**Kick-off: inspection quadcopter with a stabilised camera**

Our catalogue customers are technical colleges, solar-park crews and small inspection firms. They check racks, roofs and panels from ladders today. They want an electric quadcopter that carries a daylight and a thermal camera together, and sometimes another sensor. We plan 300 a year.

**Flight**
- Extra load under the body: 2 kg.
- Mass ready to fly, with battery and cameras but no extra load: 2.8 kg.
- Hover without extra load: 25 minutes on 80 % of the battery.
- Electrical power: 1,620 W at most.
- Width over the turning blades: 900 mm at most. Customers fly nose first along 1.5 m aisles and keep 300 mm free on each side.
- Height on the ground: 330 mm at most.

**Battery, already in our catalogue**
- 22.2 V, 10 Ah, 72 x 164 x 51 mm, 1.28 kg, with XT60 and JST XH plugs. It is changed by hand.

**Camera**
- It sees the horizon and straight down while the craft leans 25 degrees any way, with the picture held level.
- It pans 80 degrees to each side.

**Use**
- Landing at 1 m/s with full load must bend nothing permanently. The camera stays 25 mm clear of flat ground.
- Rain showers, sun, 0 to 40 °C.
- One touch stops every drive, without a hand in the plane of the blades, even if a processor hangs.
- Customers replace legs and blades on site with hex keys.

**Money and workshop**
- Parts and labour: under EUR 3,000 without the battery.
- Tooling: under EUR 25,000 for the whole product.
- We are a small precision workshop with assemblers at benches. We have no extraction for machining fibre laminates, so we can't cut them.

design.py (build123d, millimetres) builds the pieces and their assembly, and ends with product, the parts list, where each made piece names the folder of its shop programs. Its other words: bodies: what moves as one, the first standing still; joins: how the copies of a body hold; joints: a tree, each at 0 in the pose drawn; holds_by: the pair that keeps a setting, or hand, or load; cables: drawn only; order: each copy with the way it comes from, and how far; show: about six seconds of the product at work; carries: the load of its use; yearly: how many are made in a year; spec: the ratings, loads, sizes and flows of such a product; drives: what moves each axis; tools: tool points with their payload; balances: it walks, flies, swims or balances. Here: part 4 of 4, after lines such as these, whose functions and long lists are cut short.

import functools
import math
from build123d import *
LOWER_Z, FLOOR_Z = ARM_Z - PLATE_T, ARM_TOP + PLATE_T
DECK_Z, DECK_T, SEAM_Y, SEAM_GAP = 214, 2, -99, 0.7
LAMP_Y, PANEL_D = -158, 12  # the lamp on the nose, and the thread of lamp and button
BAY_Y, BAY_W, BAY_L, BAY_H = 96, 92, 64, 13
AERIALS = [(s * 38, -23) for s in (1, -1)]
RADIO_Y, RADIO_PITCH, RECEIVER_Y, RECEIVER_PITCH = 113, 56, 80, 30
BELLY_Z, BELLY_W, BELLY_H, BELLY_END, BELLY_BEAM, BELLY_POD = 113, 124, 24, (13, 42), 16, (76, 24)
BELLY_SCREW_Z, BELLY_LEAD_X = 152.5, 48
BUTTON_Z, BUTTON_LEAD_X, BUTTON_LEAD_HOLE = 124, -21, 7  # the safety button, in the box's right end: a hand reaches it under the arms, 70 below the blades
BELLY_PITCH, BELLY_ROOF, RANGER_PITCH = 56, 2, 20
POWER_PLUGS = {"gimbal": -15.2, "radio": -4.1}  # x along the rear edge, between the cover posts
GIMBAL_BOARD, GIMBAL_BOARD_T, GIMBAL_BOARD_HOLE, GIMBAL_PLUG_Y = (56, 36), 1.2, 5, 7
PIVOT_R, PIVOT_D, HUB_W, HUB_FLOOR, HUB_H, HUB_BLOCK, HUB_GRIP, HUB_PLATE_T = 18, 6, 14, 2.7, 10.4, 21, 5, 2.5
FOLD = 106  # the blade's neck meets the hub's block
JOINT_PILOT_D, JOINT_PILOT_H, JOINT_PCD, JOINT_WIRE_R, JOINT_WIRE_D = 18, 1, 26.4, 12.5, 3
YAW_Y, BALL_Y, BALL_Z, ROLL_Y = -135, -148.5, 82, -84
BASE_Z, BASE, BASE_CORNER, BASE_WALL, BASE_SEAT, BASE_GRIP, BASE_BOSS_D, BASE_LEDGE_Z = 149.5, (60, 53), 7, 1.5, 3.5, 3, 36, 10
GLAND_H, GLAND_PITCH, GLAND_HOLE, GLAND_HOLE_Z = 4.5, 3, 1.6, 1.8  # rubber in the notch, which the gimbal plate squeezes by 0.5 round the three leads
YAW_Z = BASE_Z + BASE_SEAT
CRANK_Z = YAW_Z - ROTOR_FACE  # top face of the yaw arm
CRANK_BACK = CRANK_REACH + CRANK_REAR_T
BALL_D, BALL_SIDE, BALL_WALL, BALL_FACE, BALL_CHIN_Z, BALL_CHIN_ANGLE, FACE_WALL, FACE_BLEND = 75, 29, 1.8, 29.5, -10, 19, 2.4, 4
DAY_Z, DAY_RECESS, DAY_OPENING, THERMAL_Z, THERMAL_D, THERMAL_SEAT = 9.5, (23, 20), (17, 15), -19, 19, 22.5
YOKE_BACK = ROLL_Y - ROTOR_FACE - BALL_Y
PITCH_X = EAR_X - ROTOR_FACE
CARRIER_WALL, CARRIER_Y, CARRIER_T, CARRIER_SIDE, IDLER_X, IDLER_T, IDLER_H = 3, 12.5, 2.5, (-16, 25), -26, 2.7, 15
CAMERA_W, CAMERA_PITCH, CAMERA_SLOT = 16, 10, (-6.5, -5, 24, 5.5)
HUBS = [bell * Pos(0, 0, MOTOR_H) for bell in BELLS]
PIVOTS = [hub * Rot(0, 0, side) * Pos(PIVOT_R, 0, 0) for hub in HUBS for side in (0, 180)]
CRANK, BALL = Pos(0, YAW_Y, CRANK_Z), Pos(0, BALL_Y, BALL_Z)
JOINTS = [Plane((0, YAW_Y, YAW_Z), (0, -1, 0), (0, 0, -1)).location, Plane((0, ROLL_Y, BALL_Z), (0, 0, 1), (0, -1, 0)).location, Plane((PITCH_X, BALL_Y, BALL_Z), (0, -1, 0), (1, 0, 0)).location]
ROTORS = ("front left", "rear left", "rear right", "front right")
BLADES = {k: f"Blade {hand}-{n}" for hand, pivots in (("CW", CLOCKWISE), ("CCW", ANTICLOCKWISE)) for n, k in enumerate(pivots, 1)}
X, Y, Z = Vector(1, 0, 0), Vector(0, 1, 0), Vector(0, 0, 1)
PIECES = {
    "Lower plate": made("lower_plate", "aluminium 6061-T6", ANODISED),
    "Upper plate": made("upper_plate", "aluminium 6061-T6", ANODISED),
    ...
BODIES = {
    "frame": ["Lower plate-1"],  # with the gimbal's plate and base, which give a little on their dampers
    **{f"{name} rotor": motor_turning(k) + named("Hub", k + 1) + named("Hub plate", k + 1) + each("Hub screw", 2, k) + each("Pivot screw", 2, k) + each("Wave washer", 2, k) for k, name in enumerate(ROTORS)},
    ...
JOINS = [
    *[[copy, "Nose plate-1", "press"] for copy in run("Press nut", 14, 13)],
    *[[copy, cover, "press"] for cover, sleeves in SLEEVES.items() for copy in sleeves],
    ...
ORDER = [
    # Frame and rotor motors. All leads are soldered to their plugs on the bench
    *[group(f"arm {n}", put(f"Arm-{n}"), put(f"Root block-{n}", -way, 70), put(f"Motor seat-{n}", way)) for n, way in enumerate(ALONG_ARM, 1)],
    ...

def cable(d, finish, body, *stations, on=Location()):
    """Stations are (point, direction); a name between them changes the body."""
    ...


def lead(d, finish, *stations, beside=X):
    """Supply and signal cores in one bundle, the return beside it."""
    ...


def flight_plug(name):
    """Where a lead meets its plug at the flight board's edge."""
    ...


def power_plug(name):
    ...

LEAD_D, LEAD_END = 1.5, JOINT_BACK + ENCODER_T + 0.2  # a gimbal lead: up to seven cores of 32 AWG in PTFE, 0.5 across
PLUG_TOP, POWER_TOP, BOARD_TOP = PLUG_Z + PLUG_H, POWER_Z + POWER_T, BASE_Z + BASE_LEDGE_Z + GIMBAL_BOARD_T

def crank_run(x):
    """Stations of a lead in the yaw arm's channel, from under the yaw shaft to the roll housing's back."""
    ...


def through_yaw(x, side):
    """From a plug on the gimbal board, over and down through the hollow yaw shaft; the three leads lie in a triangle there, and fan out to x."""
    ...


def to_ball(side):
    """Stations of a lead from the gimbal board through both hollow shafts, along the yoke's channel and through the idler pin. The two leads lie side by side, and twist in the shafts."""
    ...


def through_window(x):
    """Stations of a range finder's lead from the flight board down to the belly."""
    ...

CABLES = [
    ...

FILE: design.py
    # Range finder: supply by the box's front, signals by its left arm
    *lead(1.6, "#e8503a rubber", *through_window(-4), ((7, -40, 152), (0.1, 1, -0.3)), ((4, -22, 146), (-1, 0.6, -0.2)), ((-12, -21, 142), -X), ((-16, -12, 143), (0.4, 1, 0)), ((-6, -2, 143), X), ((0, 0, BELLY_Z + BELLY_H - BELLY_ROOF), -Z)),
    cable(1.6, "#e8803a rubber", "frame", *through_window(-1), ((30, -30, 153), (1, 0.8, 0)), ((BELLY_LEAD_X, 3, 156), Y), ((BELLY_LEAD_X, 11, 149), -Z), ((BELLY_LEAD_X, 0, BELLY_Z + BELLY_H - 1), -Z), ((BELLY_LEAD_X - 9, 0, 128), -X), ((15, 0, 128), -X)),
    # Safety button, down the same window and through the belly box; nose lamp, over the power board
    *lead(1, "black rubber", (flight_plug("button"), -Y), ((9, -46, 187), (-0.6, -1, -0.4)), ((-7, -63, 182), (-0.5, -1, -0.4)), ((-9, -72, FLOOR_Z), -Z), ((-9, -58, 156), (0, 1, -0.4)), ((-9, -18, 147), Y),
          ((-17, -2, 145), (-1, 0.6, -0.3)), ((BUTTON_LEAD_X, 0, BELLY_Z + BELLY_H), -Z), ((BUTTON_LEAD_X - 10, 0, BUTTON_Z + 1), -X), ((14 - BELLY_W / 2, 0, BUTTON_Z), -X), beside=X + Y),
    *lead(1, "#e8503a rubber", (flight_plug("lamp"), -Y), ((17, -48, 196), (-0.3, -1, 0.5)), ((2, -70, 207), (-0.7, -1, 0.1)), ((-5, -98, 207), -Y), ((-4, -126, 206), (0, -1, -0.2)), ((0, LAMP_Y + 7, 193), -Y), ((0, LAMP_Y, DECK_Z - 14), Z)),
    *[cable(1.1, "black rubber", "frame", ((s * 30, RADIO_Y - 11, FLOOR_Z + 3), -Y), ((s * AERIALS[0][0], BAY_Y + AERIALS[0][1] + 5, FLOOR_Z + 3), -Y), ((s * AERIALS[0][0], BAY_Y + AERIALS[0][1], FLOOR_Z + BAY_H - 6.5), Z)) for s in (1, -1)],
    # Gimbal's supply, control and video leads, with slack for the dampers
    *[cable(1.6, "white rubber", "frame", ((x, YAW_Y + GIMBAL_BOARD[1] / 2 - 1, BOARD_TOP + 1.2), Y), ((x, YAW_Y + BASE[1] / 2 - BASE_WALL / 2, BASE_Z + BASE_LEDGE_Z + GLAND_HOLE_Z), Y), ((x, YAW_Y + BASE[1] / 2 + 2, BASE_Z + BASE_LEDGE_Z + GLAND_HOLE_Z - 0.3), (0, 1, -0.3)), ((x - 4, -92, 152), Y), ((x - 8, -80, 166), Z), *way) for x, way in (
        (-GLAND_PITCH, [((-11, -77, 182), (0, 0.4, 1)), ((-14, -69, 193), (-0.2, 0.1, 1)), ((POWER_PLUGS["gimbal"], -76, POWER_TOP + 2), -Y), (power_plug("gimbal"), -Y)]),
        (0, [((-8, -76, 182), (0, 0.5, 1)), ((-6, -52, 193), Y), (flight_plug("gimbal"), Y)]),
        (GLAND_PITCH, [((-5, -77, 186), (0, 0.4, 1)), ((4, -50, 203), Y), ((4, 30, 203), Y), ((5, 60, 182.2), Y), ((5, RADIO_Y - 11, 182), Y)]))],
    # Control aerial: its lead hangs under the front right arm
    cable(1.1, "black rubber", "frame", ((-20, RECEIVER_Y, 177), -X), ((-23, RECEIVER_Y - 5, 177.5), (0.2, -1, 0)), ((-13, 64, 178), (0.6, -1, 0)), ((-7, 48, 172), (0, -0.5, -1)), ((-18, 30, 152), (-1, -0.6, 0)), ((-44, 0, 151), -Y), ((-46, -36, 152), (-0.2, -1, 0)), ((-62, -68, 158.5), (-1, -1, 0.1)),
          ((-116, -122, 159.3), (-1, -1, 0)), ((-153, -158, 154.5), (-1, -1, 0)), ((-189, -195, 159.3), (-1, -1, 0))),
    # Yaw motor and encoder
    cable(LEAD_D, "black rubber", "frame", ((0, -JOINT_WIRE_R, YAW_Z - LEAD_END), Z), ((0, -JOINT_WIRE_R, YAW_Z + 2), Z), ((-3.4, -JOINT_WIRE_R, YAW_Z + 5.2), -X), ((-8.6, -18, YAW_Z + 5.2), -Y),
          ((-4.4, -23.4, BOARD_TOP - 0.6), (1, 0, 0.4)), ((0, -19, BOARD_TOP + 1.2), Y), ((0, 1 - GIMBAL_BOARD[1] / 2, BOARD_TOP + 1.2), Y), on=Pos(0, YAW_Y, 0)),
    # Roll motor and encoder
    cable(LEAD_D, "black rubber", "frame", *through_yaw(0, -1), *crank_run(0), ((0, YAW_Y + CRANK_BACK - 1, BALL_Z + JOINT_WIRE_R + 4), -Z), ((0, ROLL_Y + 1, BALL_Z + JOINT_WIRE_R), -Y), ((0, ROLL_Y - LEAD_END, BALL_Z + JOINT_WIRE_R), -Y)),
    # Pitch motor and encoder: their own lead runs unbroken from the gimbal board, and passes between the cameras
    cable(LEAD_D, "black rubber", "frame", *to_ball(1), ((-11, BALL_Y - 7, BALL_Z - 3), (1, -0.8, -0.2)), ((2, BALL_Y - JOINT_WIRE_R, BALL_Z - 2), (1, 0, 0.2)),
          ((PITCH_X - CARRIER_WALL, BALL_Y - JOINT_WIRE_R, BALL_Z), X), ((PITCH_X + LEAD_END, BALL_Y - JOINT_WIRE_R, BALL_Z), X)),
    # In each joint the lead's three phase cores go on to the windings; the other four end on the encoder board
    *[cable(0.5, "black rubber", body, ((JOINT_WIRE_R, y, LEAD_END), (-1, 0, 0.7)), ((JOINT_WIRE_R - 2, y, LEAD_END + 1.4), (-1, 0, 0.7)), on=joint)
      for joint, body in zip(JOINTS, ("frame", "yaw arm", "ball")) for y in (-0.6, 0, 0.6)],
    # Video board: 12 V, video and the inertial sensor's data; then the cameras' flat leads
    cable(LEAD_D, "black rubber", "frame", *to_ball(-1), ((-14.6, BALL_Y + 10, BALL_Z + CAMERA_SLOT[1]), Y), ((-14.6, BALL_Y + 14.4, BALL_Z + CAMERA_SLOT[1]), Y), ((-10, BALL_Y + 19, BALL_Z + CAMERA_SLOT[1]), X)),
    *[cable(0.3, "#c8841e plastic", "ball", ((-3, 7, z - way * CAMERA_W / 2), (0, 0, -way)), ((-3, CARRIER_Y - 1, CAMERA_SLOT[1] + way), Y), ((-3, CARRIER_Y + CARRIER_T + 3, CAMERA_SLOT[1] + way), Y), on=BALL) for z, way in ((DAY_Z, 1), (THERMAL_Z, -1))],
]


def spin(degrees):
    """Diagonal rotors turn alike; the front left turns clockwise seen from above."""
    return {name: degrees * (1 if k % 2 else -1) for k, name in enumerate(ROTORS)}


product = {
    "name": "Inspection quadcopter with ball camera",
    "yearly": 300,
    "pieces": PIECES,
    "bodies": BODIES,
    "joins": JOINS,
    "joints": [
        *[{"name": name, "type": "hinge", "on": "frame", "moves": f"{name} rotor", "at": list(HUBS[k].position), "axis": [0, 0, 1]} for k, name in enumerate(ROTORS)],
        *[{"name": f"{ROTORS[k // 2]} fold {k % 2 + 1}", "type": "hinge", "on": f"{ROTORS[k // 2]} rotor", "moves": f"{ROTORS[k // 2]} blade {k % 2 + 1}", "at": list(pivot.position + Z * HUB_H / 2), "axis": [0, 0, 1],
           "range": [-FOLD, FOLD], "holds_by": [f"Wave washer-{k + 1}", BLADES[k]]} for k, pivot in enumerate(PIVOTS)],
        {"name": "yaw", "type": "hinge", "on": "frame", "moves": "yaw arm", "at": [0, YAW_Y, CRANK_Z], "axis": [0, 0, 1], "range": [-90, 90]},
        {"name": "roll", "type": "hinge", "on": "yaw arm", "moves": "yoke", "at": [0, BALL_Y + YOKE_BACK, BALL_Z], "axis": [0, 1, 0], "range": [-40, 40]},
        {"name": "pitch", "type": "hinge", "on": "yoke", "moves": "ball", "at": [0, BALL_Y, BALL_Z], "axis": [1, 0, 0], "range": [-30, 120]},  # positive looks down; it holds both the horizon and the view straight down while the craft leans 30 either way
    ],
    "drives": [
        *[{"joint": name, "by": [f"Motor stator-{k + 1}", f"Motor magnets-{k + 1}"], "rated": 0.35, "peak": 0.41, "speed": 42000, "brake": False} for k, name in enumerate(ROTORS)],
        *[{"joint": name, "by": [f"Joint stator-{j}", f"Joint magnet ring-{j}"], "rated": 0.04, "peak": 0.06, "speed": 180, "brake": False} for j, name in enumerate(("yaw", "roll", "pitch"), 1)],
    ],
    "tools": [{"on": "Day window-1", "at": [0, BALL_Y - BALL_FACE, BALL_Z + DAY_Z], "payload_kg": 0},
              {"on": "Lower plate-1", "at": [0, 0, LOWER_Z], "payload_kg": 2}],
    "carries": [{"on": ["Lower plate-1"], "newtons": 20}],
    "balances": True,
    "cables": CABLES,
    "order": ORDER,
    "show": [
        {"move": {**spin(360), "yaw": 55, "pitch": -25}, "seconds": 1.5},
        {"move": {**spin(1440), "yaw": -55, "roll": 25, "pitch": 45}, "seconds": 1.5, "steady": True},
        {"move": {**spin(2520), "yaw": 0, "roll": -25, "pitch": 90}, "seconds": 1.5, "steady": True},
        {"move": {**spin(3240), "roll": 0, "pitch": 0}, "seconds": 1.5},
    ],
    "spec": {"grams": 2800, "volts": 22.2, "watts": 1620,
             "loads": [{"on": "Motor base-1", "newtons": 18, "way": [0, 0, 1]}]},  # full thrust; the four arms are alike
}
